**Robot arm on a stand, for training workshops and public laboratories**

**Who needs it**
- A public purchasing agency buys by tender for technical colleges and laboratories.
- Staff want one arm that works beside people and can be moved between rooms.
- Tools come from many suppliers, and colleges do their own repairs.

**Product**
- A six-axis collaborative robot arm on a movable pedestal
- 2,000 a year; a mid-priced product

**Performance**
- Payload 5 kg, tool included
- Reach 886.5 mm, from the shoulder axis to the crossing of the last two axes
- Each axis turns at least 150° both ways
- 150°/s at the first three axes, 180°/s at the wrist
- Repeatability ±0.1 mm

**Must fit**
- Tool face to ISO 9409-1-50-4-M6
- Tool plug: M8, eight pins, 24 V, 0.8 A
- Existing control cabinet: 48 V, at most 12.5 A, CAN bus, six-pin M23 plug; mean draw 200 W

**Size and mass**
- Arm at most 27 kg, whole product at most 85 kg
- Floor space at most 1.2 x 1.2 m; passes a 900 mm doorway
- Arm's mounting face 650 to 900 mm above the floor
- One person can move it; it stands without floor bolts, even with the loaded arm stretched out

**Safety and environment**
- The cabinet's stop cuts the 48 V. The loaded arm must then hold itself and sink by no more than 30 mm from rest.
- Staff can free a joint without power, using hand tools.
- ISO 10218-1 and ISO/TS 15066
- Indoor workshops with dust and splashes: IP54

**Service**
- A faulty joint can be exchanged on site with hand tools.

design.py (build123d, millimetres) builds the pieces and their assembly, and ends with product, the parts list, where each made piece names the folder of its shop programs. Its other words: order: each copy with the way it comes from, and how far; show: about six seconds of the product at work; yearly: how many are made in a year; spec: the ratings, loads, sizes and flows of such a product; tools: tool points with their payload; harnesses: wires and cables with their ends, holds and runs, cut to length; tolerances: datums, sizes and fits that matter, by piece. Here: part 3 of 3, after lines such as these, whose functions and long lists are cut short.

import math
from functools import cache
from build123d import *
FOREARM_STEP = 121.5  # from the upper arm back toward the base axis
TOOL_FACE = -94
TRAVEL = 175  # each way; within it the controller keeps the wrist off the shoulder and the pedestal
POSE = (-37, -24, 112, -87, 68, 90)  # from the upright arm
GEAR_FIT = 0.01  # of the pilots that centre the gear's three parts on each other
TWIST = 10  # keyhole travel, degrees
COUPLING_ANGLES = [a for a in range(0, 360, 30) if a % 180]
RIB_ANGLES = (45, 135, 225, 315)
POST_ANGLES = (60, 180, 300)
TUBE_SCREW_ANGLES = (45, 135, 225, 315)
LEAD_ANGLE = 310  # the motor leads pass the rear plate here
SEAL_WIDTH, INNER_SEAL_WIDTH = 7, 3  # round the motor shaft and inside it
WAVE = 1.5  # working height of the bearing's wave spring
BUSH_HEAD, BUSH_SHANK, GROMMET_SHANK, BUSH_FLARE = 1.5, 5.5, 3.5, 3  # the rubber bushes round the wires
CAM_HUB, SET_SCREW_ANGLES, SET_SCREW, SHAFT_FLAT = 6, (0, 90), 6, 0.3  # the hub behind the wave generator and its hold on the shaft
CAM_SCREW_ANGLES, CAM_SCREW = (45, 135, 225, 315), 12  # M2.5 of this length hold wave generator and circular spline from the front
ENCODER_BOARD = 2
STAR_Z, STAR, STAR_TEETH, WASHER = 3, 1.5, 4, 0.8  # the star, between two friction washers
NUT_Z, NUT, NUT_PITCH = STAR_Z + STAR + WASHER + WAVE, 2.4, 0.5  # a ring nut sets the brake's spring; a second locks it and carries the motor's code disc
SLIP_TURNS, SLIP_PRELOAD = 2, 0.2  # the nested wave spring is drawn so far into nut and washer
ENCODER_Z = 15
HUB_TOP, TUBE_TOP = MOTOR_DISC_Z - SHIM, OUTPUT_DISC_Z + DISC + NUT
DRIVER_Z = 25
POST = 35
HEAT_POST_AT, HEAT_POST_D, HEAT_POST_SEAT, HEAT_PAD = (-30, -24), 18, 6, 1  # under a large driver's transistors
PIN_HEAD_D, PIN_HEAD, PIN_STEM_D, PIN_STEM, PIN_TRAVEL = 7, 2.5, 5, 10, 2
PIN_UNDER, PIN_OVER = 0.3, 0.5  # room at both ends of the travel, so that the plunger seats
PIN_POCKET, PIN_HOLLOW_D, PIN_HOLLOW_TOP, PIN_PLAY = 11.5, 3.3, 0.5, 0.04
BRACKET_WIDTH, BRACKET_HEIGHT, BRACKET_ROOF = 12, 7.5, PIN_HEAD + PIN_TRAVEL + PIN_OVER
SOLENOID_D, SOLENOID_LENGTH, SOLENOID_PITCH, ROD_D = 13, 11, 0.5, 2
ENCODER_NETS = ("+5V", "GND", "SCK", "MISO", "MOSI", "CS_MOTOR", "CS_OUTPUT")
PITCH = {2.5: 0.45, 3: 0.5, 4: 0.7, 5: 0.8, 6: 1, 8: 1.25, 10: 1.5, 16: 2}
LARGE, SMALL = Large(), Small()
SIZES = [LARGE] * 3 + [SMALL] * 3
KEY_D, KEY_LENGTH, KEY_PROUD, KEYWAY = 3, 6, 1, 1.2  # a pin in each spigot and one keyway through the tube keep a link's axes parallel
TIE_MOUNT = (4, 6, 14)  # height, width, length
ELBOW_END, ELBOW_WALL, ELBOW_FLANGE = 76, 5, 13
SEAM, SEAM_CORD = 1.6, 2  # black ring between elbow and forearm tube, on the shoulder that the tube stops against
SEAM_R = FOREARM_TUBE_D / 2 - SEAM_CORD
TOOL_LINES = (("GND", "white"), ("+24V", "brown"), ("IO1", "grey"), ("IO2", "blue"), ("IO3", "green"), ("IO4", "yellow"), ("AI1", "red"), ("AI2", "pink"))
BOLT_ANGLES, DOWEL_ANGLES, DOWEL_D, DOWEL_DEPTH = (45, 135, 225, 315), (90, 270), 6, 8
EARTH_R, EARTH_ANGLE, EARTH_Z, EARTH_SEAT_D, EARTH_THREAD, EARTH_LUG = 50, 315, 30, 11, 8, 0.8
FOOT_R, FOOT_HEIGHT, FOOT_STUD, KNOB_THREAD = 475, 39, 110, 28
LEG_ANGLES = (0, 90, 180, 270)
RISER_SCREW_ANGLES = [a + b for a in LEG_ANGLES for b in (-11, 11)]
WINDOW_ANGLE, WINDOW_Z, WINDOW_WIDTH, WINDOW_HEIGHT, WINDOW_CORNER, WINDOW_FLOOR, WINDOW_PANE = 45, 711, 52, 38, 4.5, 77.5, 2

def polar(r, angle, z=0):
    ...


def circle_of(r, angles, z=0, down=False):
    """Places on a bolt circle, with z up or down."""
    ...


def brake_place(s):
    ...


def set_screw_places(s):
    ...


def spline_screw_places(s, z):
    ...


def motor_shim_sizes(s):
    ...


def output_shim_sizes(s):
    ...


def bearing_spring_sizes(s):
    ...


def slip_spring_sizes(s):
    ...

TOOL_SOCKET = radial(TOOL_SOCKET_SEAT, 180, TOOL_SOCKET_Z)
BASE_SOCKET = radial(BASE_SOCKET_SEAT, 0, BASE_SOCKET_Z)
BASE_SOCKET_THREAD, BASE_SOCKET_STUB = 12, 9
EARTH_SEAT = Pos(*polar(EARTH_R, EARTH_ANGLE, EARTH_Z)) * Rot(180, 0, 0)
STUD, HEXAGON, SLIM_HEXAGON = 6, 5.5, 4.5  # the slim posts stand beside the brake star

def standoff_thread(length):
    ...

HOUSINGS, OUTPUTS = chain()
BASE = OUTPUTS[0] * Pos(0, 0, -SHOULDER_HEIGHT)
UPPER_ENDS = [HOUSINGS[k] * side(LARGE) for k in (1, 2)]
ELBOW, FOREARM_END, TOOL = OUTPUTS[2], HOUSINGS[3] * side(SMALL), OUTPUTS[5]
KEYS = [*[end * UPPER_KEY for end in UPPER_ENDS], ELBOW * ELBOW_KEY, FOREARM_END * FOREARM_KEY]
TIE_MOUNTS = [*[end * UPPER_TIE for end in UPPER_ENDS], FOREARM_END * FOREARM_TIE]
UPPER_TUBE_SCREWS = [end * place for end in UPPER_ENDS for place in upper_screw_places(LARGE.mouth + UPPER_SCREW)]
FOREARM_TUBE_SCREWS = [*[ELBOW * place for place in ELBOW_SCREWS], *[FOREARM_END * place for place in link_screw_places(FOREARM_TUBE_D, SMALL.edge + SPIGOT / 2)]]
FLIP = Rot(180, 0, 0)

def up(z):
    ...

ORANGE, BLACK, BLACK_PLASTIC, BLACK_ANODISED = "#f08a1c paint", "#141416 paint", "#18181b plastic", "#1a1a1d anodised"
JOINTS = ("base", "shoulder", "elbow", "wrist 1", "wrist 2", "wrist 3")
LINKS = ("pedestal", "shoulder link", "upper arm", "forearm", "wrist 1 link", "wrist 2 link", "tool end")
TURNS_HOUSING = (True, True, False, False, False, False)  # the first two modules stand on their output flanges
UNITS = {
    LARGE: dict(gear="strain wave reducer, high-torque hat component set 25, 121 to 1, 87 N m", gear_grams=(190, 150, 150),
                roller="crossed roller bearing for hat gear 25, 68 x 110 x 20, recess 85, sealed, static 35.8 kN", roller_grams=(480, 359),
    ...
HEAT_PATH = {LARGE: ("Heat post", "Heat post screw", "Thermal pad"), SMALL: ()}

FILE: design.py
SOLENOID = "tubular push solenoid 15 ohm, 1 W holding, 13 x 11, stroke 2, 1.5 N on a 12 V pulse, 4 N seated"


def point(frame, x=0, y=0, z=0):
    return [round(v, 4) for v in (frame * Pos(x, y, z)).position]


def way(frame, x=0, y=0, z=0):
    return [round(v, 7) for v in (frame * Pos(x, y, z)).position - frame.position]


def made(name, material, finish, **more):
    return {name: {"folder": name.lower().replace(" ", "_"), "material": material, "finish": finish, **more}}


def bought(name, sold_as, material=None, finish=None, grams=None, **more):
    facts = {"material": material, "finish": finish, "grams": grams}
    return {name: {"bought": sold_as, **{k: v for k, v in facts.items() if v}, **more}}


def thread(male, d, start, end, pitch=None):
    return {"male": male, "d": d, "pitch": pitch or PITCH[d], "from": list(start), "to": list(end)}


def axial_thread(male, d, z0, z1, pitch=None):
    return thread(male, d, (0, 0, z0), (0, 0, z1), pitch)


def screw(name, sold_as, finish="blackened steel"):
    return bought(name, sold_as, finish=finish)


def standoff(name, length, hexagon=HEXAGON):
    return bought(name, f"threaded spacer post M3 x {length}, stud {STUD}, hexagon {hexagon}, nickel-plated brass", "brass", "nickel",
                  threads=[axial_thread(True, 3, 0, -STUD), axial_thread(False, 3, length, length - standoff_thread(length))])


def joint_pieces(s):
    n, u = s.name, UNITS[s]
    output_threads = [thread(False, s.screw, polar(s.output_r, a, s.inner), polar(s.output_r, a, s.inner + s.roller_thread)) for a in s.output_angles]
    output_threads += [thread(False, 2.5, point(place), point(place, z=-s.roller_thread)) for place in spline_screw_places(s, s.inner)]
    shims = "shim ring {:g} x {:g} x {:g}, steel, a pack in steps of 0.1".format
    washer = "wave spring washer {:g} x {:g} x {:g}, {} N at {:g} high".format
    disc = f"magnetic encoder ring {s.disc_d}, axial, absolute: nonius tracks of 32 and 31 pole pairs, pole {s.pole}, on a steel carrier"
    return {
        **made(f"{n} housing", "aluminium A380", ORANGE),
        **made(f"{n} cap", "PC-ABS", BLACK_PLASTIC),
        **made(f"{n} cap gasket", "foam", "black rubber"),
        **made(f"{n} release plug", "rubber NBR", "black rubber"),
        **made(f"{n} clamp ring", *u["flanges"]),
        **made(f"{n} output flange", *u["flanges"]),
        **made(f"{n} front plate", "aluminium 6061-T6", "aluminium"),
        **made(f"{n} rear plate", "aluminium 6061-T6", "aluminium"),
        **made(f"{n} motor shaft", "steel C45", "bright steel"),
        **made(f"{n} cam hub", "free-cutting steel 11SMnPb30", "bright steel"),
        **made(f"{n} wire tube", "steel C45", "bright steel", threads=[axial_thread(True, 2 * s.tube_neck_r, s.tube_end, s.tube_thread, NUT_PITCH)]),
        **made(f"{n} tube nut", "free-cutting steel 11SMnPb30", "bright steel", threads=[axial_thread(False, 2 * s.tube_neck_r, 0, NUT, NUT_PITCH)]),
        **made(f"{n} tube plate", "aluminium 6061-T6", "aluminium"),
        **made(f"{n} wire bush", "rubber NBR", "black rubber"),
        **made(f"{n} board grommet", "rubber NBR", "black rubber"),
        **made(f"{n} lead grommet", "rubber NBR", "black rubber"),
        **made(f"{n} brake hub", "free-cutting steel 11SMnPb30", "bright steel", threads=[axial_thread(True, 2 * s.hub_r, HUB_TOP, NUT_Z - 1, NUT_PITCH)]),
        **made(f"{n} brake nut", "free-cutting steel 11SMnPb30", "bright steel", threads=[axial_thread(False, 2 * s.hub_r, 0, NUT, NUT_PITCH)]),
        **made(f"{n} brake star", "stainless spring steel 301", "stainless steel"),
        **made(f"{n} friction washer", "phosphor bronze", "bronze"),
        **made(f"{n} sliding ring", "acetal (POM)", "black plastic", flexible=True),
        **made(f"{n} sealing band", "rubber NBR", "black rubber"),
        **made(f"{n} driver board", "FR4", "green"),
        **made(f"{n} encoder board", "FR4", "green"),
        **bought(f"{n} circular spline", u["gear"], "ductile iron", "grey steel", u["gear_grams"][0]),
        **bought(f"{n} flexspline", u["gear"], "alloy steel", "bright steel", u["gear_grams"][1]),
        **bought(f"{n} wave generator", u["gear"], "bearing steel", "bright steel", u["gear_grams"][2]),
        **bought(f"{n} output bearing outer ring", u["roller"], "bearing steel", "bright steel", u["roller_grams"][0]),
        **bought(f"{n} output bearing inner ring", u["roller"], "bearing steel", "bright steel", u["roller_grams"][1], threads=output_threads),
        **bought(f"{n} stator", u["motor"], "laminated silicon steel", "steel", u["motor_grams"][0]),
        **bought(f"{n} windings", u["motor"], "copper, potted", "copper", u["motor_grams"][1]),
        **bought(f"{n} rotor", u["motor"], "steel ring with neodymium magnets", "nickel", u["motor_grams"][2]),
        **bought(f"{n} rotor bearing outer ring", u["bearing"]),
        **bought(f"{n} rotor bearing inner ring", u["bearing"]),
        **bought(f"{n} shaft seal", f"rotary shaft seal {s.bearing_bore} x {s.seal_d} x {SEAL_WIDTH}, type A, nbr", "rubber", "black rubber", u["seal_grams"]),
        **bought(f"{n} inner seal", f"rotary shaft seal {s.tube_d} x {s.bearing_bore - 1} x {INNER_SEAL_WIDTH}, type G, nbr", "rubber", "black rubber"),
        **bought(f"{n} snap ring", f"snap ring for a {s.bearing_d} mm bore, flat wire {s.snap_wall} x {s.snap}", "spring steel", "blackened steel", flexible=True),
        **bought(f"{n} bearing wave spring", washer(*bearing_spring_sizes(s), s.spring_force, WAVE), "spring steel", "bright steel", flexible=True),
        **bought(f"{n} brake wave spring", washer(*slip_spring_sizes(s), s.slip_force, WAVE) + f", free {s.slip_free}, nested, {SLIP_TURNS} turns of {s.slip_sheet}", "spring steel", "bright steel", flexible=True),
        **bought(f"{n} tail bush", f"plain bush {s.tube_d} x {s.tube_d + 2} x {s.tail_bush}, self-lubricating, 5 m/s", "PPS with PTFE", "dark grey plastic"),
        **bought(f"{n} motor encoder ring", f"{disc}, spigot {s.bearing_bore - 1}", "steel", "dark grey plastic"),
        **bought(f"{n} output encoder ring", f"{disc}, bore {2 * s.tube_neck_r:g}", "steel", "dark grey plastic"),
        **bought(f"{n} motor encoder shim", shims(*motor_shim_sizes(s)), "steel", "bright steel"),
        **bought(f"{n} output encoder shim", shims(*output_shim_sizes(s)), "steel", "bright steel"),
        **screw(f"{n} gear screw", f"ISO4762 M{s.screw}x{s.gear_length}"),
        **screw(f"{n} output screw", f"ISO4762 M{s.screw}x{s.output_length}"),
        **screw(f"{n} coupling screw", f"ISO4017 M{s.screw}x{s.coupling_length}"),
    }


PIECES = {
    **made("Star foot", "cast iron", BLACK),
    **bought("Levelling foot", f"levelling foot M16 x {FOOT_STUD}, base 80, rubber pad, 800 kg", "steel", "black plastic", 285, threads=[axial_thread(True, 16, FOOT_HEIGHT, FOOT_HEIGHT + FOOT_STUD)]),
    **bought("Star knob", "star knob 80, M16 threaded bush, DIN 6336", "pa6, glass-filled", "black plastic", 157, threads=[axial_thread(False, 16, 0, KNOB_THREAD)]),
    **bought("Castor fork", "swivel castor, stem 50 x 18, M10 x 15, 40 kg", "steel", "blackened steel", 90, threads=[axial_thread(True, 10, 0, 15)]),
    **bought("Castor wheel", "swivel castor, stem 50 x 18, M10 x 15, 40 kg", "PA6", "black plastic", 40),
    **made("Column", "mild steel S235", BLACK),
    **made("Column plug", "mild steel S235", BLACK),
    **made("Column flange", "mild steel S235", BLACK),
    **screw("Column bolt", "ISO4762 M10x30"),
    **made("Riser foot", "aluminium 6061-T6", "aluminium"),
    **made("Riser tube", "aluminium 6061-T6", "aluminium"),
    **made("Riser lid", "aluminium 6061-T6", "aluminium"),
    **made("Riser window", "acrylic", BLACK_PLASTIC),
    **screw("Riser bolt", "ISO4762 M10x25"),
    **screw("Riser screw", "ISO10642 M5x16"),
    **bought("Base dowel", f"ISO2338 {DOWEL_D}x{2 * DOWEL_DEPTH}"),
    **made("Base", "aluminium A356", BLACK),
    **screw("Base bolt", "ISO4762 M8x30"),
    **bought("Base socket", "circular connector M23, 6 pins, panel, with leads, M20 x 1.5, 160 V, 20 A", "brass", "nickel", 60, threads=[axial_thread(True, 20, 0, -BASE_SOCKET_STUB, 1.5)]),
    **screw("Earth screw", "ISO4762 M4x8", "stainless steel"),
    **joint_pieces(LARGE),
    **joint_pieces(SMALL),
    **made("Brake spring", "spring steel", "bright steel"),
    **made("Brake pin", "steel C45", "bright steel"),
    **made("Brake bracket", "aluminium 6063-T6", "aluminium"),
    **made("Heat post", "aluminium 6061-T6", "aluminium"),
    **bought("Thermal pad", f"thermal pad {HEAT_POST_D} round, 1.5 thick, soft, 3 W/mK, self-adhesive", "silicone", "grey rubber"),
    **screw("Heat post screw", "ISO4762 M4x12"),
    **bought("Brake solenoid", SOLENOID, "steel", "nickel", 9, threads=[axial_thread(True, 5, BRACKET_HEIGHT, BRACKET_ROOF + 0.2, SOLENOID_PITCH)]),
    **bought("Solenoid plunger", SOLENOID, "steel", "steel", 0.9),
    **standoff("Lower standoff", ENCODER_Z, SLIM_HEXAGON),
    **standoff("Upper standoff", DRIVER_Z - ENCODER_Z - ENCODER_BOARD),
    **standoff("Board standoff", DRIVER_Z),
    **standoff("Cap post", POST),
    **screw("Tube plate screw", "ISO10642 M2.5x6", "stainless steel"),
    **screw("Locating screw", "ISO4762 M3x6"),
    **screw("Rear plate screw", "ISO4762 M3x12"),
    **screw("Set screw", f"ISO4026 M3x{SET_SCREW}"),
    **screw("Cam screw", f"ISO4762 M2.5x{CAM_SCREW}"),
    **screw("Spline screw", f"ISO4762 M2.5x{CAM_SCREW}"),
    **screw("Bracket screw", "ISO4762 M2.5x12"),
    **screw("Board screw", "ISO4762 M3x6", "stainless steel"),
    **screw("Cap screw", "ISO4762 M3x8"),
    **made("Upper arm flange", "aluminium 6061-T6", "aluminium"),
    **made("Upper arm tube", "aluminium 6061-T6", ORANGE),
    **made("Collar", "PC-ABS", BLACK_PLASTIC),
    **screw("Upper arm screw", "ISO4762 M4x12"),
    **screw("Upper tube screw", "ISO10642 M4x12"),
    **made("Elbow", "aluminium A356", ORANGE),
    **bought("Seam ring", f"ORING {2 * SEAM_R:g}x{SEAM_CORD}"),
    **bought("Key pin", f"ISO2338 {KEY_D}x{KEY_LENGTH}"),
    **bought("Tie mount", "cable tie mount {2} x {1} x {0}, for bonding".format(*TIE_MOUNT), "PA6", "white plastic"),
    **made("Forearm tube", "aluminium 6061-T6", ORANGE),
    **screw("Forearm tube screw", "ISO10642 M3x8"),
    **made("Forearm flange", "aluminium 6061-T6", BLACK_ANODISED),
    **made("Tool ring", "aluminium 6061-T6", BLACK_ANODISED),
    **made("Tool flange", "aluminium 6061-T6", BLACK_ANODISED),
    **made("Tool board", "FR4", "green"),
    **screw("Tool ring screw", "ISO10642 M2.5x10", "stainless steel"),
    **screw("Tool board screw", "ISO4762 M2.5x6", "stainless steel"),
    **bought("Tool socket", "circular connector M8 A, 8 pins, panel, with leads, 30 V, 1.5 A", "brass", "nickel", 6, threads=[axial_thread(True, 8, 0, -8, 1), axial_thread(True, 8, 2, 9, 1)]),
    **bought("Socket cap", "knurled sealing cap for M8 connectors", "aluminium", "aluminium", 1.5, threads=[axial_thread(False, 8, 2, 10, 1)]),
}


def module_names(k):
    """Gives the names of joint k's copies of a piece: a name in lower case is that of a piece which comes in two sizes."""
    s = SIZES[k]

    def count(name, size):
        return {"gear screw": size.gear_screws, "output screw": size.output_screws, "coupling screw": len(COUPLING_ANGLES), "rotor bearing outer ring": 2, "rotor bearing inner ring": 2, "friction washer": 2,
                "brake nut": 2, "Cam screw": len(CAM_SCREW_ANGLES), "Spline screw": len(size.spline_angles),
                "Tube plate screw": len(TUBE_SCREW_ANGLES), "Rear plate screw": len(RIB_ANGLES), "Set screw": len(SET_SCREW_ANGLES), "Bracket screw": 2, "Lower standoff": 2, "Upper standoff": 2,
                "Board standoff": len(size.standoffs), "Board screw": 2 + len(size.standoffs), "Cap post": len(POST_ANGLES), "Cap screw": len(POST_ANGLES)}.get(name, 1)

    def names(*pieces):
        found = []
        for name in pieces:
            sized = name[0].islower()
            before = sum(count(name, size) for size in SIZES[:k] if size is s or not sized)
            found += [f"{s.name + ' ' if sized else ''}{name}-{before + i + 1}" for i in range(count(name, s))]
        return found

    return names


def numbered(name, first, last):
    return [f"{name}-{i}" for i in range(first, last + 1)]


def put(copies, direction=None, travel=40):
    return {"put": copies, "from": direction, "travel": travel} if direction else {"put": copies}


def module_steps(k):
    """A joint module, built on the bench."""
    s, name, n = SIZES[k], JOINTS[k], module_names(k)
    rear, front, far = way(HOUSINGS[k], z=1), way(HOUSINGS[k], z=-1), s.cap_top - s.face
    front_bearing, rear_bearing = zip(n("rotor bearing inner ring"), n("rotor bearing outer ring"))
    (under_star, over_star), (setting_nut, lock_nut) = n("friction washer"), n("brake nut")
    return [
        {"group": f"{name} front plate", "steps": [put(n("front plate")), put(list(front_bearing), rear), put(n("snap ring"), rear)]},
        {"group": f"{name} rotor", "steps": [
            put(n("motor shaft")), put(n("rotor"), rear, far), put(list(rear_bearing), rear), put(n("tail bush"), rear),
            put([f"@{name} front plate"], front, far), put(n("shaft seal"), front, far), put(n("cam hub"), front),
            *[put([screw], way(HOUSINGS[k] * place, z=1), 25) for screw, place in zip(n("Set screw"), set_screw_places(s))]]},
        {"group": f"{name} code disc", "steps": [put([lock_nut]), put(n("motor encoder ring"), rear)]},  # bonded on a threaded mandrel
        {"group": f"{name} module", "steps": [
            put(n("housing")), put(n("stator", "windings"), rear, far), put([f"@{name} rotor"], front, far),
            *[put(n(piece), rear, far) for piece in ("bearing wave spring", "rear plate", "Rear plate screw", "lead grommet")],
            # Both splines are centred and screwed down while the flexspline is still round. The faces round the gear's grease get anaerobic flange sealant.
            put(n("flexspline"), front), put(n("output bearing outer ring", "output bearing inner ring"), front),
            *[put(n(piece), front, 50) for piece in ("clamp ring", "gear screw", "circular spline", "Spline screw")],
            # The shaft's bare nose stands on an anvil in the open cup while the brake hub is pressed on, so that no force passes the balls.
            put(n("brake hub"), rear, 60),
            # The wave generator goes in last, by the flexspline's open end, turned slowly as it slides onto the nose.
            *[put(n(piece), front, 50) for piece in ("wave generator", "Cam screw", "inner seal", "output flange", "output screw")],
            # The tube passes the seal under a fitting sleeve, and is bonded into its plate where it stands, so that the tail bush lines it up.
            put(n("wire tube"), front, far), put(n("tube plate"), front), put(n("Tube plate screw"), front),
            # The first nut sets the wave spring to its working height; the slip is then tried with a torque wrench.
            *[put([copy], rear, 60) for copy in (*n("Brake spring", "Brake pin"), under_star, *n("brake star"), over_star, *n("brake wave spring"), setting_nut)],
            # A depth gauge picks each pack of shims: from the lower standoffs down to that nut, and from the tube's shoulder down to the upper sensor.
            put(n("Lower standoff"), rear), put(n("motor encoder shim"), rear), put([f"@{name} code disc"], rear),
            *[put(n(piece), rear) for piece in ("encoder board", "Upper standoff", "output encoder shim", "output encoder ring", "tube nut")],
            put(n("Brake bracket"), rear, 60), put(n("Bracket screw"), rear, 60), put(n("Brake solenoid", "Solenoid plunger"), rear),
            *[put(n(piece), rear) for piece in (*HEAT_PATH[s], "Board standoff", "driver board", "Board screw", "Cap post", "board grommet")],
            put(n("wire bush"), front)]}]


def coupled(group, flange, brings_flange, rings, locating_screw):
    """A keyhole coupling: the heads pass the keyholes and a twist seats them; then locating screw, sliding ring and band."""
    sense = 1 if brings_flange else -1
    return [{**put([f"@{group}"], way(flange, z=sense), 30), "turn": {"at": point(flange), "axis": way(flange, z=1), "angle": -sense * TWIST}},
            put(locating_screw, way(flange, x=1), 10), *[{"put": [ring], "in_place": "opened"} for ring in rings]]  # the band is endless: it waits on the housing and is stretched into place


def joint_coupled(group, k):
    n = module_names(k)
    return coupled(group, OUTPUTS[k], TURNS_HOUSING[k], n("sliding ring", "sealing band"), n("Locating screw"))


def coupling_screws(k):
    return put(module_names(k)("coupling screw"), way(OUTPUTS[k], z=1))


SPIGOTS = {"shoulder end": "Upper arm flange-1", "elbow end": "Upper arm flange-2", "elbow bend": "Elbow-1", "wrist end": "Forearm flange-1"}
TIE_HOSTS = ("Upper arm flange-1", "Upper arm flange-2", "Forearm flange-1")

def assembly_order():
    above, below, tool_back = [0, 0, 1], [0, 0, -1], way(TOOL, z=1)
    arm = [way(end, z=1) for end in UPPER_ENDS]
    forearm = way(ELBOW, x=-1)
    ties = list(zip(numbered("Tie mount", 1, 3), TIE_MOUNTS, TIE_HOSTS))
    collar_back = [{"aside": {f"Collar-{i + 1}": way(end, z=90)}} for i, end in enumerate(UPPER_ENDS)]  # loose on the tube until the screws are in, then snapped home
    return [
        {"group": "column", "steps": [put(["Column-1"]), put(["Column plug-1"], below), put(["Column flange-1"], above)]},
        {"group": "riser", "steps": [put(["Riser tube-1"]), put(["Riser lid-1"], above), *[put([f"Riser screw-{i + 9}"], list(polar(1, a))) for i, a in enumerate(RISER_SCREW_ANGLES)], *[put([f"Riser window-{i + 1}"], list(polar(1, a + WINDOW_ANGLE))) for i, a in enumerate(LEG_ANGLES)]]},
        *[step for k in range(6) for step in module_steps(k)],
        {"group": "base unit", "steps": [put(["Base-1"]), put(["Base socket-1"], way(BASE, x=1)), put(["Earth screw-1"], below)]},
        *[{"group": name, "steps": [put([spigot]), put([f"Key pin-{i + 1}"], way(KEYS[i], z=1), 10), *[put([mount], way(place, z=-1)) for mount, place, host in ties if host == spigot]]}
          for i, (name, spigot) in enumerate(SPIGOTS.items())],
        {"group": "upper arm link", "steps": [put(["Upper arm tube-1"]), put(["Collar-1"], arm[1]), put(["Collar-2"], arm[0]), put(["@shoulder end"], arm[1], 60), put(["@elbow end"], arm[0], 60),
                                              *[put([f"Upper tube screw-{i + 1}"], way(place, z=1)) for i, place in enumerate(UPPER_TUBE_SCREWS)]]},
        {"group": "forearm link", "steps": [put(["@elbow bend"]), put(["Seam ring-1"], forearm), put(["Forearm tube-1"], forearm), put(["@wrist end"], forearm),
                                            *[put([f"Forearm tube screw-{i + 1}"], way(place, z=1)) for i, place in enumerate(FOREARM_TUBE_SCREWS)], coupling_screws(2)]},
        {"group": "wrist 1 unit", "steps": [put(["@wrist 1 module"]), put(numbered("Small coupling screw", 31, 40), way(FOREARM_END, z=1))]},
        {"group": "wrist 2 unit", "steps": [put(["@wrist 2 module"]), coupling_screws(3)]},
        {"group": "wrist 3 unit", "steps": [put(["@wrist 3 module"]), coupling_screws(4)]},
        {"group": "tool unit", "steps": [put(["Tool flange-1"]), put(["Tool board-1"], tool_back), put(numbered("Tool board screw", 1, 2), tool_back), put(["Tool socket-1"], way(TOOL, x=-1)),
                                         put(["Socket cap-1"], way(TOOL, x=-1)), put(["Tool ring-1"], tool_back), put(numbered("Tool ring screw", 1, 12), tool_back), coupling_screws(5)]},
        put(["Star foot-1"]), put(["@column"], above), put(numbered("Column bolt", 1, 6), below, 60),
        *[put([f"Castor fork-{i}", f"Castor wheel-{i}"], below) for i in range(1, 5)],
        put(numbered("Levelling foot", 1, 4), below, 120), put(numbered("Star knob", 1, 4), above),
        put(["Riser foot-1"], above), put(numbered("Riser bolt", 1, 4), above, 110), put(["@riser"], above),
        *[put([f"Riser screw-{i + 1}"], list(polar(1, a))) for i, a in enumerate(RISER_SCREW_ANGLES)],
        put(numbered("Base dowel", 1, 2), above), put(["@base unit"], above), put(numbered("Base bolt", 1, 4), above, 70),
        coupling_screws(0), *joint_coupled("base module", 0), coupling_screws(1), *joint_coupled("shoulder module", 1),
        put(["@upper arm link"], arm[0]), {**put(numbered("Upper arm screw", 1, 10), arm[0]), **collar_back[0]}, put(["Locating screw-7"], way(UPPER_ENDS[0], x=1), 10),
        put(["@elbow module"], arm[0]), {**put(numbered("Upper arm screw", 11, 20), arm[1]), **collar_back[1]}, put(["Locating screw-8"], way(UPPER_ENDS[1], x=1), 10),
        *joint_coupled("forearm link", 2),
        *coupled("wrist 1 unit", FOREARM_END, False, ["Small sliding ring-4", "Small sealing band-4"], ["Locating screw-9"]),
        *joint_coupled("wrist 2 unit", 3), *joint_coupled("wrist 3 unit", 4), *joint_coupled("tool unit", 5),
        *[put(module_names(k)(piece), way(HOUSINGS[k], z=1), 60) for k in range(6) for piece in ("cap gasket", "cap", "Cap screw", "release plug")]]


def mechanism():
    bodies = {link: [] for link in LINKS}
    bodies["upper arm"] += [*numbered("Upper arm flange", 1, 2), *numbered("Upper arm screw", 1, 20), *numbered("Upper tube screw", 1, 12), *numbered("Locating screw", 7, 8), *numbered("Collar", 1, 2), "Upper arm tube-1",
                            *numbered("Key pin", 1, 2), *numbered("Tie mount", 1, 2)]
    bodies["forearm"] += ["Elbow-1", *numbered("Forearm tube screw", 1, 16), "Seam ring-1", "Forearm tube-1", "Forearm flange-1", *numbered("Key pin", 3, 4), "Tie mount-3",
                          *numbered("Small coupling screw", 31, 40), "Locating screw-9", "Small sliding ring-4", "Small sealing band-4"]
    bodies["tool end"] += ["Tool ring-1", *numbered("Tool ring screw", 1, 12), "Tool flange-1", "Tool board-1", *numbered("Tool board screw", 1, 2), "Tool socket-1", "Socket cap-1"]
    # MIG welds on the column; structural epoxy in the tubes; retaining compound on motors, in the tube plates and in the motor shaft's press fits.
    # The motor's code disc is bonded only to its nut and unscrews with it. The two brake nuts are jammed with two spanners, M30 at 6 and M20 at 3 N m.
    # The tube nut clamps the output's disc, M17 at 1.5 and M9 at 0.5 N m, with the weak threadlocker; with it off, tube and tube plate draw out at the front.
    # Screws are 10.9 or A2-70 with threadlocker, which also seals their holes: M2.5 0.6, M3 1.0, M4 4, M5 5, M8 20, M10 40 N m.
    # Gear and output screws are 12.9: M3 2.0, M4 4.5 N m. At a friction of 0.15 a large coupling carries 375 N m and a small one 79, twice their brakes' slip at that friction.
    # Star knobs take the strong grade. Set, cap and board screws have a nylon patch instead and take 0.4 N m; the earth screw is dry.
    # Dowels and key pins are a light drive fit (m6 in H7), shut in by the base and the tubes
    # The levelling feet screw up until the castors carry, and these swivel and roll; all stand here as set, in the pedestal's body
    joins = [["Column plug-1", "Column-1", "weld"], ["Column flange-1", "Column-1", "weld"], ["Riser lid-1", "Riser tube-1", "glue"],
             *[[pane, "Riser tube-1", "glue"] for pane in numbered("Riser window", 1, 4)], *[[dowel, "Riser lid-1", "press"] for dowel in numbered("Base dowel", 1, 2)],
             *[[flange, "Upper arm tube-1", "glue"] for flange in numbered("Upper arm flange", 1, 2)], *[[collar, "Upper arm tube-1", "snap"] for collar in numbered("Collar", 1, 2)],
             ["Elbow-1", "Forearm tube-1", "glue"], ["Forearm flange-1", "Forearm tube-1", "glue"],
             *[[f"Key pin-{i + 1}", spigot, "press"] for i, spigot in enumerate(SPIGOTS.values())], *[[f"Tie mount-{i + 1}", host, "glue"] for i, host in enumerate(TIE_HOSTS)]]
    axes, rotors, pins, couples, followers, drives, springs, stops = [], [], [], [], [], [], [], []
    for k, (name, s, frame) in enumerate(zip(JOINTS, SIZES, HOUSINGS)):
        n, brake = module_names(k), frame * brake_place(s)
        case, output = (LINKS[k + 1], LINKS[k]) if TURNS_HOUSING[k] else (LINKS[k], LINKS[k + 1])
        bodies[case] += n("housing", "cap", "cap gasket", "release plug", "clamp ring", "gear screw", "output bearing outer ring", "flexspline", "front plate", "shaft seal", "stator", "windings",
                          "rotor bearing outer ring", "snap ring", "bearing wave spring", "rear plate", "lead grommet", "driver board", "board grommet", "Rear plate screw", "Brake spring", "Brake bracket", "Bracket screw", "Brake solenoid",
                          "Lower standoff", "encoder board", "Upper standoff", "Board standoff", "Board screw", "Cap post", "Cap screw", *HEAT_PATH[s])
        bodies[output] += n("output bearing inner ring", "circular spline", "output flange", "output screw", "coupling screw", "tube plate", "wire tube", "wire bush", "output encoder ring",
                            "output encoder shim", "tube nut", "Spline screw", "sliding ring", "sealing band", "Tube plate screw", "Locating screw")
        bodies[f"{name} rotor"] = n("motor shaft", "rotor", "cam hub", "Set screw", "wave generator", "Cam screw", "rotor bearing inner ring", "inner seal", "tail bush", "brake hub", "friction washer",
                                    "brake wave spring", "brake nut", "motor encoder shim", "motor encoder ring")
        bodies[f"{name} brake star"] = n("brake star")
        bodies[f"{name} brake pin"] = n("Brake pin")
        bodies[f"{name} plunger"] = n("Solenoid plunger")
        joins += [[*n(a, b), how] for a, b, how in (
            ("stator", "housing", "glue"), ("rotor", "motor shaft", "glue"), ("cam hub", "motor shaft", "press"), ("tail bush", "motor shaft", "press"), ("brake hub", "motor shaft", "press"),
            ("shaft seal", "front plate", "press"), ("wire tube", "tube plate", "glue"),
            ("inner seal", "wave generator", "press"), ("wire bush", "wire tube", "press"), ("lead grommet", "rear plate", "press"), ("board grommet", "driver board", "snap"),
            ("snap ring", "front plate", "snap"), ("release plug", "cap", "snap"))]
        joins += [[*n("motor encoder ring"), n("brake nut")[1], "glue"]]
        joins += [[ring, *n("motor shaft"), "press"] for ring in n("rotor bearing inner ring")]
        joins += [[n("rotor bearing outer ring")[0], *n("front plate"), "press"]]
        joins += [[*n("Thermal pad", "Heat post"), "glue"]] if HEAT_PATH[s] else []
        axis = way(frame, z=(1, -1, -1, 1, -1, 1)[k])
        axes.append({"name": name, "type": "hinge", "on": LINKS[k], "moves": LINKS[k + 1], "at": point(frame, z=(s.outer + s.brim) / 2), "axis": axis, "range": [-TRAVEL - POSE[k], TRAVEL - POSE[k]]})
        rotors.append({"name": f"{name} rotor", "type": "hinge", "on": case, "moves": f"{name} rotor", "at": point(frame), "axis": axis})
        rotors.append({"name": f"{name} slip clutch", "type": "hinge", "on": f"{name} rotor", "moves": f"{name} brake star", "at": point(frame, z=s.top + STAR_Z), "axis": axis,
                       "holds_by": [n("friction washer")[1], *n("brake star")]})
        pins.append({"name": f"{name} brake", "type": "slide", "on": case, "moves": f"{name} brake pin", "at": point(brake), "axis": way(frame, z=1), "range": [-PIN_UNDER, PIN_TRAVEL + PIN_OVER]})
        followers.append({"joint": f"{name} brake", "between": n("Brake pin", "Solenoid plunger"), "toward": 1})
        pins.append({"name": f"{name} solenoid", "type": "slide", "on": case, "moves": f"{name} plunger", "at": point(brake), "axis": way(frame, z=1), "range": [0, PIN_TRAVEL],
                     "holds_by": n("Brake solenoid", "Solenoid plunger")})  # held open by the current, not by friction: without it the spring lifts the pin into the star
        couples.append({"follows": f"{name} rotor", "drive": name, "ratio": -s.ratio if TURNS_HOUSING[k] else s.ratio, "unit": True,
                        "between": n("wave generator", "flexspline" if TURNS_HOUSING[k] else "circular spline")})
        drives.append({"joint": name, "by": n("stator", "rotor"), "brake": True, **{word: UNITS[s][word] for word in ("rated", "peak", "speed")}})
        springs.append({"copy": n("Brake spring")[0], "from": [case, point(brake, z=-PIN_POCKET)], "to": [f"{name} brake pin", point(brake, z=PIN_HOLLOW_TOP)]})
        stops += [{"joint": f"{name} brake", "at": -PIN_UNDER, "between": n("Brake pin", "rear plate")}, {"joint": f"{name} brake", "at": PIN_TRAVEL + PIN_OVER, "between": n("Brake pin", "Brake bracket")},
                  *[{"joint": f"{name} solenoid", "at": at, "between": n("Solenoid plunger", "Brake solenoid")} for at in (0, PIN_TRAVEL)]]
    return {"bodies": bodies, "joins": joins, "joints": axes + rotors + pins, "couples": couples, "followers": followers, "drives": drives, "springs": springs, "stops": stops}


# Supply. The control box, a cabinet of its own that is left out, gives +48 V (12.5 A peak) and the CAN bus at the base socket; both run from driver to driver, and on to the tool board.
# At its stop button the box slows the arm, burns what the motors give back, and cuts that rail. Under 40.6 V each driver shuts its own +12 V off, so that its bridges die and its brake falls in:
# a coasting motor makes 39 V at most. A watchdog does the same 10 ms after the controller, or the box's messages, have stopped.
# The box limits the rail to 12.5 A. All that only it guards bears that without end: 1.5 mm2 (13 A) up to the first wrist driver, 17.5 A terminals, 20 A plugs.
# A 5 A fuse on each wrist driver guards the AWG22 beyond; the cable's earth ends on the base.
# Each driver makes +12 V (1 A: gate drivers, brake), +5 V (encoders) and +3.3 V (controller). Its three half bridges feed the motor from J5,
# a transistor the brake solenoid from J6 (0.8 A to open, then chopped to 0.26 A), and J7 reads both encoders. The tool board gives 0, 12 or 24 V (0.8 A) to the tool socket.
# The seven links of that chain, each a power pair and a bus pair: power wire size, amps, and the cut lengths between their holds
# The bus pair is twisted from plug to plug, on a lay of 20.
SHAFT_RUN = {LARGE: 137, SMALL: 100}  # with slack; the travel twists the power wires by 1280 and 1750 degrees a metre each way, of the 1645 and 2990 that they bear
CHAIN = (("1.5 mm2", 12.5, (85, SHAFT_RUN[LARGE])), ("1.5 mm2", 12.5, (74, SHAFT_RUN[LARGE])), ("1.5 mm2", 12.5, (89, 275, 89)), ("1.5 mm2", 4.5, (SHAFT_RUN[LARGE], 365, 76)),
         ("AWG22", 3.2, (SHAFT_RUN[SMALL], 50)), ("AWG22", 1.9, (SHAFT_RUN[SMALL], 50)), ("AWG22", 0.5, (SHAFT_RUN[SMALL],)))
POWER, BUS, PAIRS = 0, 1, ("power", "bus")
CENTRE_TAILS = {LARGE: (31, 39), SMALL: (19, 28)}  # power, bus
SIDE_TAILS = {LARGE: (19, 41), SMALL: (19, 35)}
SIDE_TIES = {LARGE: ((4, 5.5, -6), (1.5, 6.5, -4)), SMALL: ((4, 5.5, -7), (1.5, 6.5, -4))}  # where each pair is tied, from the top of the standoff
MOUNT_TIES = ((2.8, 0), (3, 3))  # and over a tie mount
TOOL_TAILS = (60, 60)  # long enough to plug in with the tool end held off
LEAD_LENGTHS = {LARGE: (43, 42, 35), SMALL: (41, 25, 17)}  # motor, brake, encoders
TOOL_LEAD_LENGTH, EARTH_LEAD_LENGTH, BASE_LEAD_LENGTH = 18, 75, 75
BASE_PLUGS = (("Mega-Fit 2", BASE * Pos(-2, 22, 8)), ("JST SM 2", BASE * Pos(-2, -22, 8)))  # they lie in the base, so that the arm comes off it
INLET = BASE * BASE_SOCKET * up(-BASE_SOCKET_STUB)
M8_COLOURS = ("white", "brown", "green", "yellow", "grey", "pink", "blue", "red")  # pins 1 to 8, IEC 61076-2-104


def board_end(copy, ref, **more):
    return {"board": copy, "ref": ref, **more}


def gripped(copy, frame, shank=BUSH_SHANK):
    return {"by": copy, "at": point(frame, z=(BUSH_HEAD - BUSH_FLARE - shank) / 2), "along": way(frame, z=1)}


def centre_station(k):
    """Where a link's wires end on driver k from its hollow shaft: power end, bus end, their tails, and their hold."""
    s, frame, (board, grommet) = SIZES[k], HOUSINGS[k], module_names(k)("driver board", "board grommet")
    return (board_end(board, "J2", out=way(frame, *polar(1, s.sockets["J2"][2]))), board_end(board, "J4", fitted_in_place=True), CENTRE_TAILS[s],
            gripped(grommet, frame * up(s.board_top), GROMMET_SHANK))


def side_station(k, pair, after):
    """The same from the side window, tied to the standoff beside the notch."""
    s, frame, n = SIZES[k], HOUSINGS[k], module_names(k)
    board, (x, y) = n("driver board")[0], s.standoffs[-1]
    bare = {"by": "screw"} if k == SIZES.index(SMALL) else {}  # the first wrist's terminal takes the trunk's wires without ferrules
    lift = 1 if k == 0 else 0  # beside the shoulder a hand reaches less deep
    return (board_end(board, "J1", after=after, **bare), board_end(board, "J3", after=after), SIDE_TAILS[s],
            {"tie": n("Board standoff")[-1], "at": point(frame * Pos(x, y, s.top + DRIVER_Z + lift), *SIDE_TIES[s][pair]), "along": way(frame, z=1), "after": after})


def to_window(k):
    s, frame = SIZES[k], HOUSINGS[k]
    moat = (s.sleeve_r + s.wall_r) / 2
    return [point(frame, moat, z=10), point(frame, moat + 3, z=3)]


def on_mount(i, pair, **more):
    over, aside = MOUNT_TIES[pair]
    return {"tie": f"Tie mount-{i + 1}", "at": point(TIE_MOUNTS[i], -TIE_MOUNT[0] - over, aside), "along": way(TIE_MOUNTS[i], z=1), **more}


def base_plug(pair, sense, **more):
    kind, place = BASE_PLUGS[pair]
    return {"by": kind, "at": point(place), "out": way(place, x=sense), "row": way(place, y=1), **more}


def link_wires(k, pair):
    size, amps, _ = CHAIN[k]
    plus = "+48V>+48V_IN" if 2 < k < 6 else "+48V"  # a wrist driver has a fuse at its inlet
    cores = ((plus, size, "red", amps), ("GND", size, "black", amps)) if pair == POWER else (("CANH", "AWG26", "white", 0.05), ("CANL", "AWG26", "blue", 0.05))
    return [[net, f"inlet end.{i + 1}", f"outlet end.{i + 1}", f"{size} PTFE flex {colour}", load] for i, (net, size, colour, load) in enumerate(cores)]


def covered(run, pair):
    """The bus is twisted all the way; the power pair has a braid where it is led through castings."""
    return {"via": run, "cover": "twisted"} if pair == BUS else {"via": run, "cover": "braid"} if len(run) > 3 else run


def link_harness(k, pair):
    """Power or bus to driver k. Both pairs are threaded through a hollow shaft on the bench, at mid-travel, and twist between its two bushes, which grip them together;
    their free ends are fed into the next piece as that is offered up. The third link only runs along the upper arm."""
    cuts, joint = CHAIN[k][2], k if k < 2 else k - 1
    coupling = ("@base module", "@shoulder module", "@elbow module", "@wrist 1 unit", "@wrist 2 unit", "@wrist 3 unit", "@tool unit")[k]
    after = module_names(joint)("wire bush")[0]
    bush = gripped(after, OUTPUTS[joint] * up(SIZES[joint].face) * FLIP)
    ends, holds = {}, {"bush": bush}
    if k == 0:
        ends["inlet end"], stations = base_plug(pair, -1, mates=f"Base {PAIRS[pair]} leads.outlet end", after=coupling), {"outlet": centre_station(k)}
        runs = [["inlet end", cuts[0], point(BASE, -24, (4, -4)[pair], 16), "bush"], ["bush", cuts[1], "outlet"]]
    elif k == 1:
        stations = {"inlet": side_station(0, pair, coupling), "outlet": centre_station(k)}
        runs = [["inlet", cuts[0], *to_window(0), "bush"], ["bush", cuts[1], "outlet"]]
    elif k == 2:
        after, holds, stations = "@elbow end", {"near": on_mount(0, pair), "far": on_mount(1, pair)}, {"inlet": side_station(1, pair, "@upper arm link"), "outlet": side_station(k, pair, coupling)}
        runs = [["inlet", cuts[0], *to_window(1), "near", cuts[1], "far", cuts[2], *to_window(k)[::-1], "outlet"]]
    elif k == 3:
        holds["far"], stations = on_mount(2, pair, after="@forearm link"), {"inlet": centre_station(joint), "outlet": side_station(k, pair, coupling)}
        bend = point(ELBOW, -12, z=12 - FOREARM_STEP), point(ELBOW, -ELBOW_END, z=-FOREARM_STEP)
        runs = [["inlet", cuts[0], "bush"], ["bush", cuts[1], *bend, "far", cuts[2], *to_window(k)[::-1], "outlet"]]
    elif k < 6:
        stations = {"inlet": centre_station(joint), "outlet": side_station(k, pair, coupling)}
        runs = [["inlet", cuts[0], "bush"], ["bush", cuts[1], *to_window(k)[::-1], "outlet"]]
    else:
        holds, stations = {}, {"inlet": centre_station(joint), "outlet": (*[board_end("Tool board-1", ref, fitted_in_place=True) for ref in ("J1", "J2")], TOOL_TAILS, bush)}
        runs = [["inlet", cuts[0], "outlet"]]
    for fork, (*sockets, tails, hold) in stations.items():
        holds[fork], ends[f"{fork} end"] = hold, sockets[pair]
        runs.append([fork, tails[pair], f"{fork} end"])
    return {"name": f"Link {k + 1} {PAIRS[pair]}", "after": after, "ends": ends, "holds": holds, "runs": [covered(run, pair) for run in runs], "wires": link_wires(k, pair)}


def base_harness(pair):
    pins = [Vector(polar(5.5, 60 + 120 * pair + 60 * i)) for i in range(2)]
    socket = {"on": "Base socket-1", "by": "lead", "at": point(INLET, *(pins[0] + pins[1]) / 2), "out": way(INLET, z=-1), "pins": {str(i + 1): point(INLET, *pin) for i, pin in enumerate(pins)}}
    return {"name": f"Base {PAIRS[pair]} leads", "after": "Base socket-1", "ends": {"inlet end": socket, "outlet end": base_plug(pair, 1, mates=f"Link 1 {PAIRS[pair]}.inlet end")},
            "runs": [covered(["inlet end", BASE_LEAD_LENGTH, "outlet end"], pair)], "wires": link_wires(0, pair)}


def joint_harnesses(k):
    s, frame, n, name = SIZES[k], HOUSINGS[k], module_names(k), JOINTS[k].capitalize()
    board, cut, coil = n("driver board")[0], LEAD_LENGTHS[s], frame * brake_place(s) * up(BRACKET_HEIGHT + SOLENOID_LENGTH - 3)
    size, amps, pitch = ("AWG16", 11, 2.9) if s is LARGE else ("AWG22", 2.5, 1.7)
    motor = {"on": n("windings")[0], "by": "lead", "at": point(frame, *polar(s.lead_way_r, LEAD_ANGLE, s.stack + s.stack_length + s.winding)), "out": way(frame, z=1),
             "row": way(frame, *polar(1, LEAD_ANGLE + 90)), "pitch": pitch}
    brake = {"on": n("Brake solenoid")[0], "by": "lead", "at": point(coil, y=SOLENOID_D / 2), "out": way(coil, y=1), "row": way(coil, z=1), "pitch": 3}
    return [{"name": f"{name} motor", "after": board, "ends": {"motor": motor, "driver": board_end(board, "J5", fitted_in_place=True)}, "runs": [{"via": ["motor", cut[0], "driver"], "cover": "sleeve"}],
             "wires": [[net, f"motor.{i}", f"driver.{i}", f"{size} silicone {colour}", amps] for i, net, colour in ((1, "U", "yellow"), (2, "V", "red"), (3, "W", "black"))]},
            {"name": f"{name} brake", "after": board, "ends": {"coil": brake, "driver": board_end(board, "J6")}, "runs": [["coil", cut[1], "driver"]],
             "wires": [["+12V_SAFE", "coil.1", "driver.1", "AWG28 PTFE red", 0.26], ["BRAKE", "coil.2", "driver.2", "AWG28 PTFE black", 0.26]]},
            {"name": f"{name} encoders", "after": board, "ends": {"sensors": board_end(n("encoder board")[0], "J1"), "driver": board_end(board, "J7")}, "runs": [["sensors", cut[2], "driver"]],
             "wires": [[net, f"sensors.{i + 1}", f"driver.{i + 1}", f"AWG30 PTFE {colour}", 0.05]
                       for i, (net, colour) in enumerate(zip(ENCODER_NETS, ("red", "black", "yellow", "green", "blue", "white", "grey")))]}]


def earth_harness():
    return {"name": "Earth", "after": "Earth screw-1", "runs": [["socket", EARTH_LEAD_LENGTH, point(BASE, 25, -14, 12), "base"]],
            "ends": {"socket": {"on": "Base socket-1", "by": "lead", "at": point(INLET, *polar(5.5, 300)), "out": way(INLET, z=-1)},
                     "base": {"on": "Earth screw-1", "by": "ring M4", "at": point(BASE * EARTH_SEAT), "out": way(BASE, *polar(-1, EARTH_ANGLE)), "row": [0, 0, -1]}},
            "wires": [["PE", "socket.1", "base.1", "1.5 mm2 PTFE green-yellow"]]}


def tool_harness():
    frame = TOOL * TOOL_SOCKET * up(-8)
    contacts = {str(i + 1): point(frame * place) for i, place in enumerate([*circle_of(1.8, [360 * k / 7 for k in range(7)]), Location()])}
    return {"name": "Tool lines", "after": "Tool socket-1", "runs": [["socket", TOOL_LEAD_LENGTH, "board"]],
            "ends": {"socket": {"on": "Tool socket-1", "by": "lead", "at": point(frame), "out": way(frame, z=-1), "pins": contacts}, "board": board_end("Tool board-1", "J3", fitted_in_place=True)},
            "wires": [[net, f"socket.{M8_COLOURS.index(colour) + 1}", f"board.{i + 1}", f"AWG28 PTFE {colour}", 0.8 if i < 2 else 0.1] for i, (net, colour) in enumerate(TOOL_LINES)]}


def gear_seats(s):
    """The housing's bore and the front plate centre the wave generator in the gear, within 0.03."""
    bore, rim, seat = [0, s.gear_r, s.outer], [0, s.gear_r - GEAR_FIT / 2, (s.front + s.web) / 2], list(polar(s.gear_r - 1, 0, s.web))
    return {f"{s.name} housing": {"datums": [seat, bore], "features": [{"at": bore, "size": "H6"}]},
            f"{s.name} front plate": {"datums": [seat, rim], "features": [{"at": rim, "size": "h6"}]}}


product = {
    "name": "Six-axis collaborative robot arm, 5 kg, on a pedestal",
    "yearly": 2000,
    "pieces": PIECES,
    **mechanism(),
    "tools": [{"on": "Tool flange-1", "at": point(TOOL, z=TOOL_FACE), "payload_kg": 5}],
    "order": assembly_order(),
    "tolerances": {**gear_seats(LARGE), **gear_seats(SMALL)},
    "harnesses": [*[link_harness(k, pair) for k in range(7) for pair in (POWER, BUS)], *[harness for k in range(6) for harness in joint_harnesses(k)],
                  tool_harness(), base_harness(POWER), base_harness(BUS), earth_harness()],
    "show": [{"move": dict(zip(JOINTS, angles)), "seconds": seconds} for angles, seconds in (
        ((30, 34, -22, 77, 22, 0), 1.2), ((30, 64, -17, 42, 22, -90), 0.8), ((30, 24, -32, 97, 22, -90), 0.8),
        ((-135, 24, -32, 97, 22, -180), 1.4), ((-135, 69, -27, 47, 22, -180), 0.8), ((0, 0, 0, 0, 0, 0), 1.5))],
    "spec": {"grams": 24000 + 49000,
             "volts": 48, "watts": 200, "ip": 54, "mates": [["Tool flange-1", "PCD 50"]]},
}
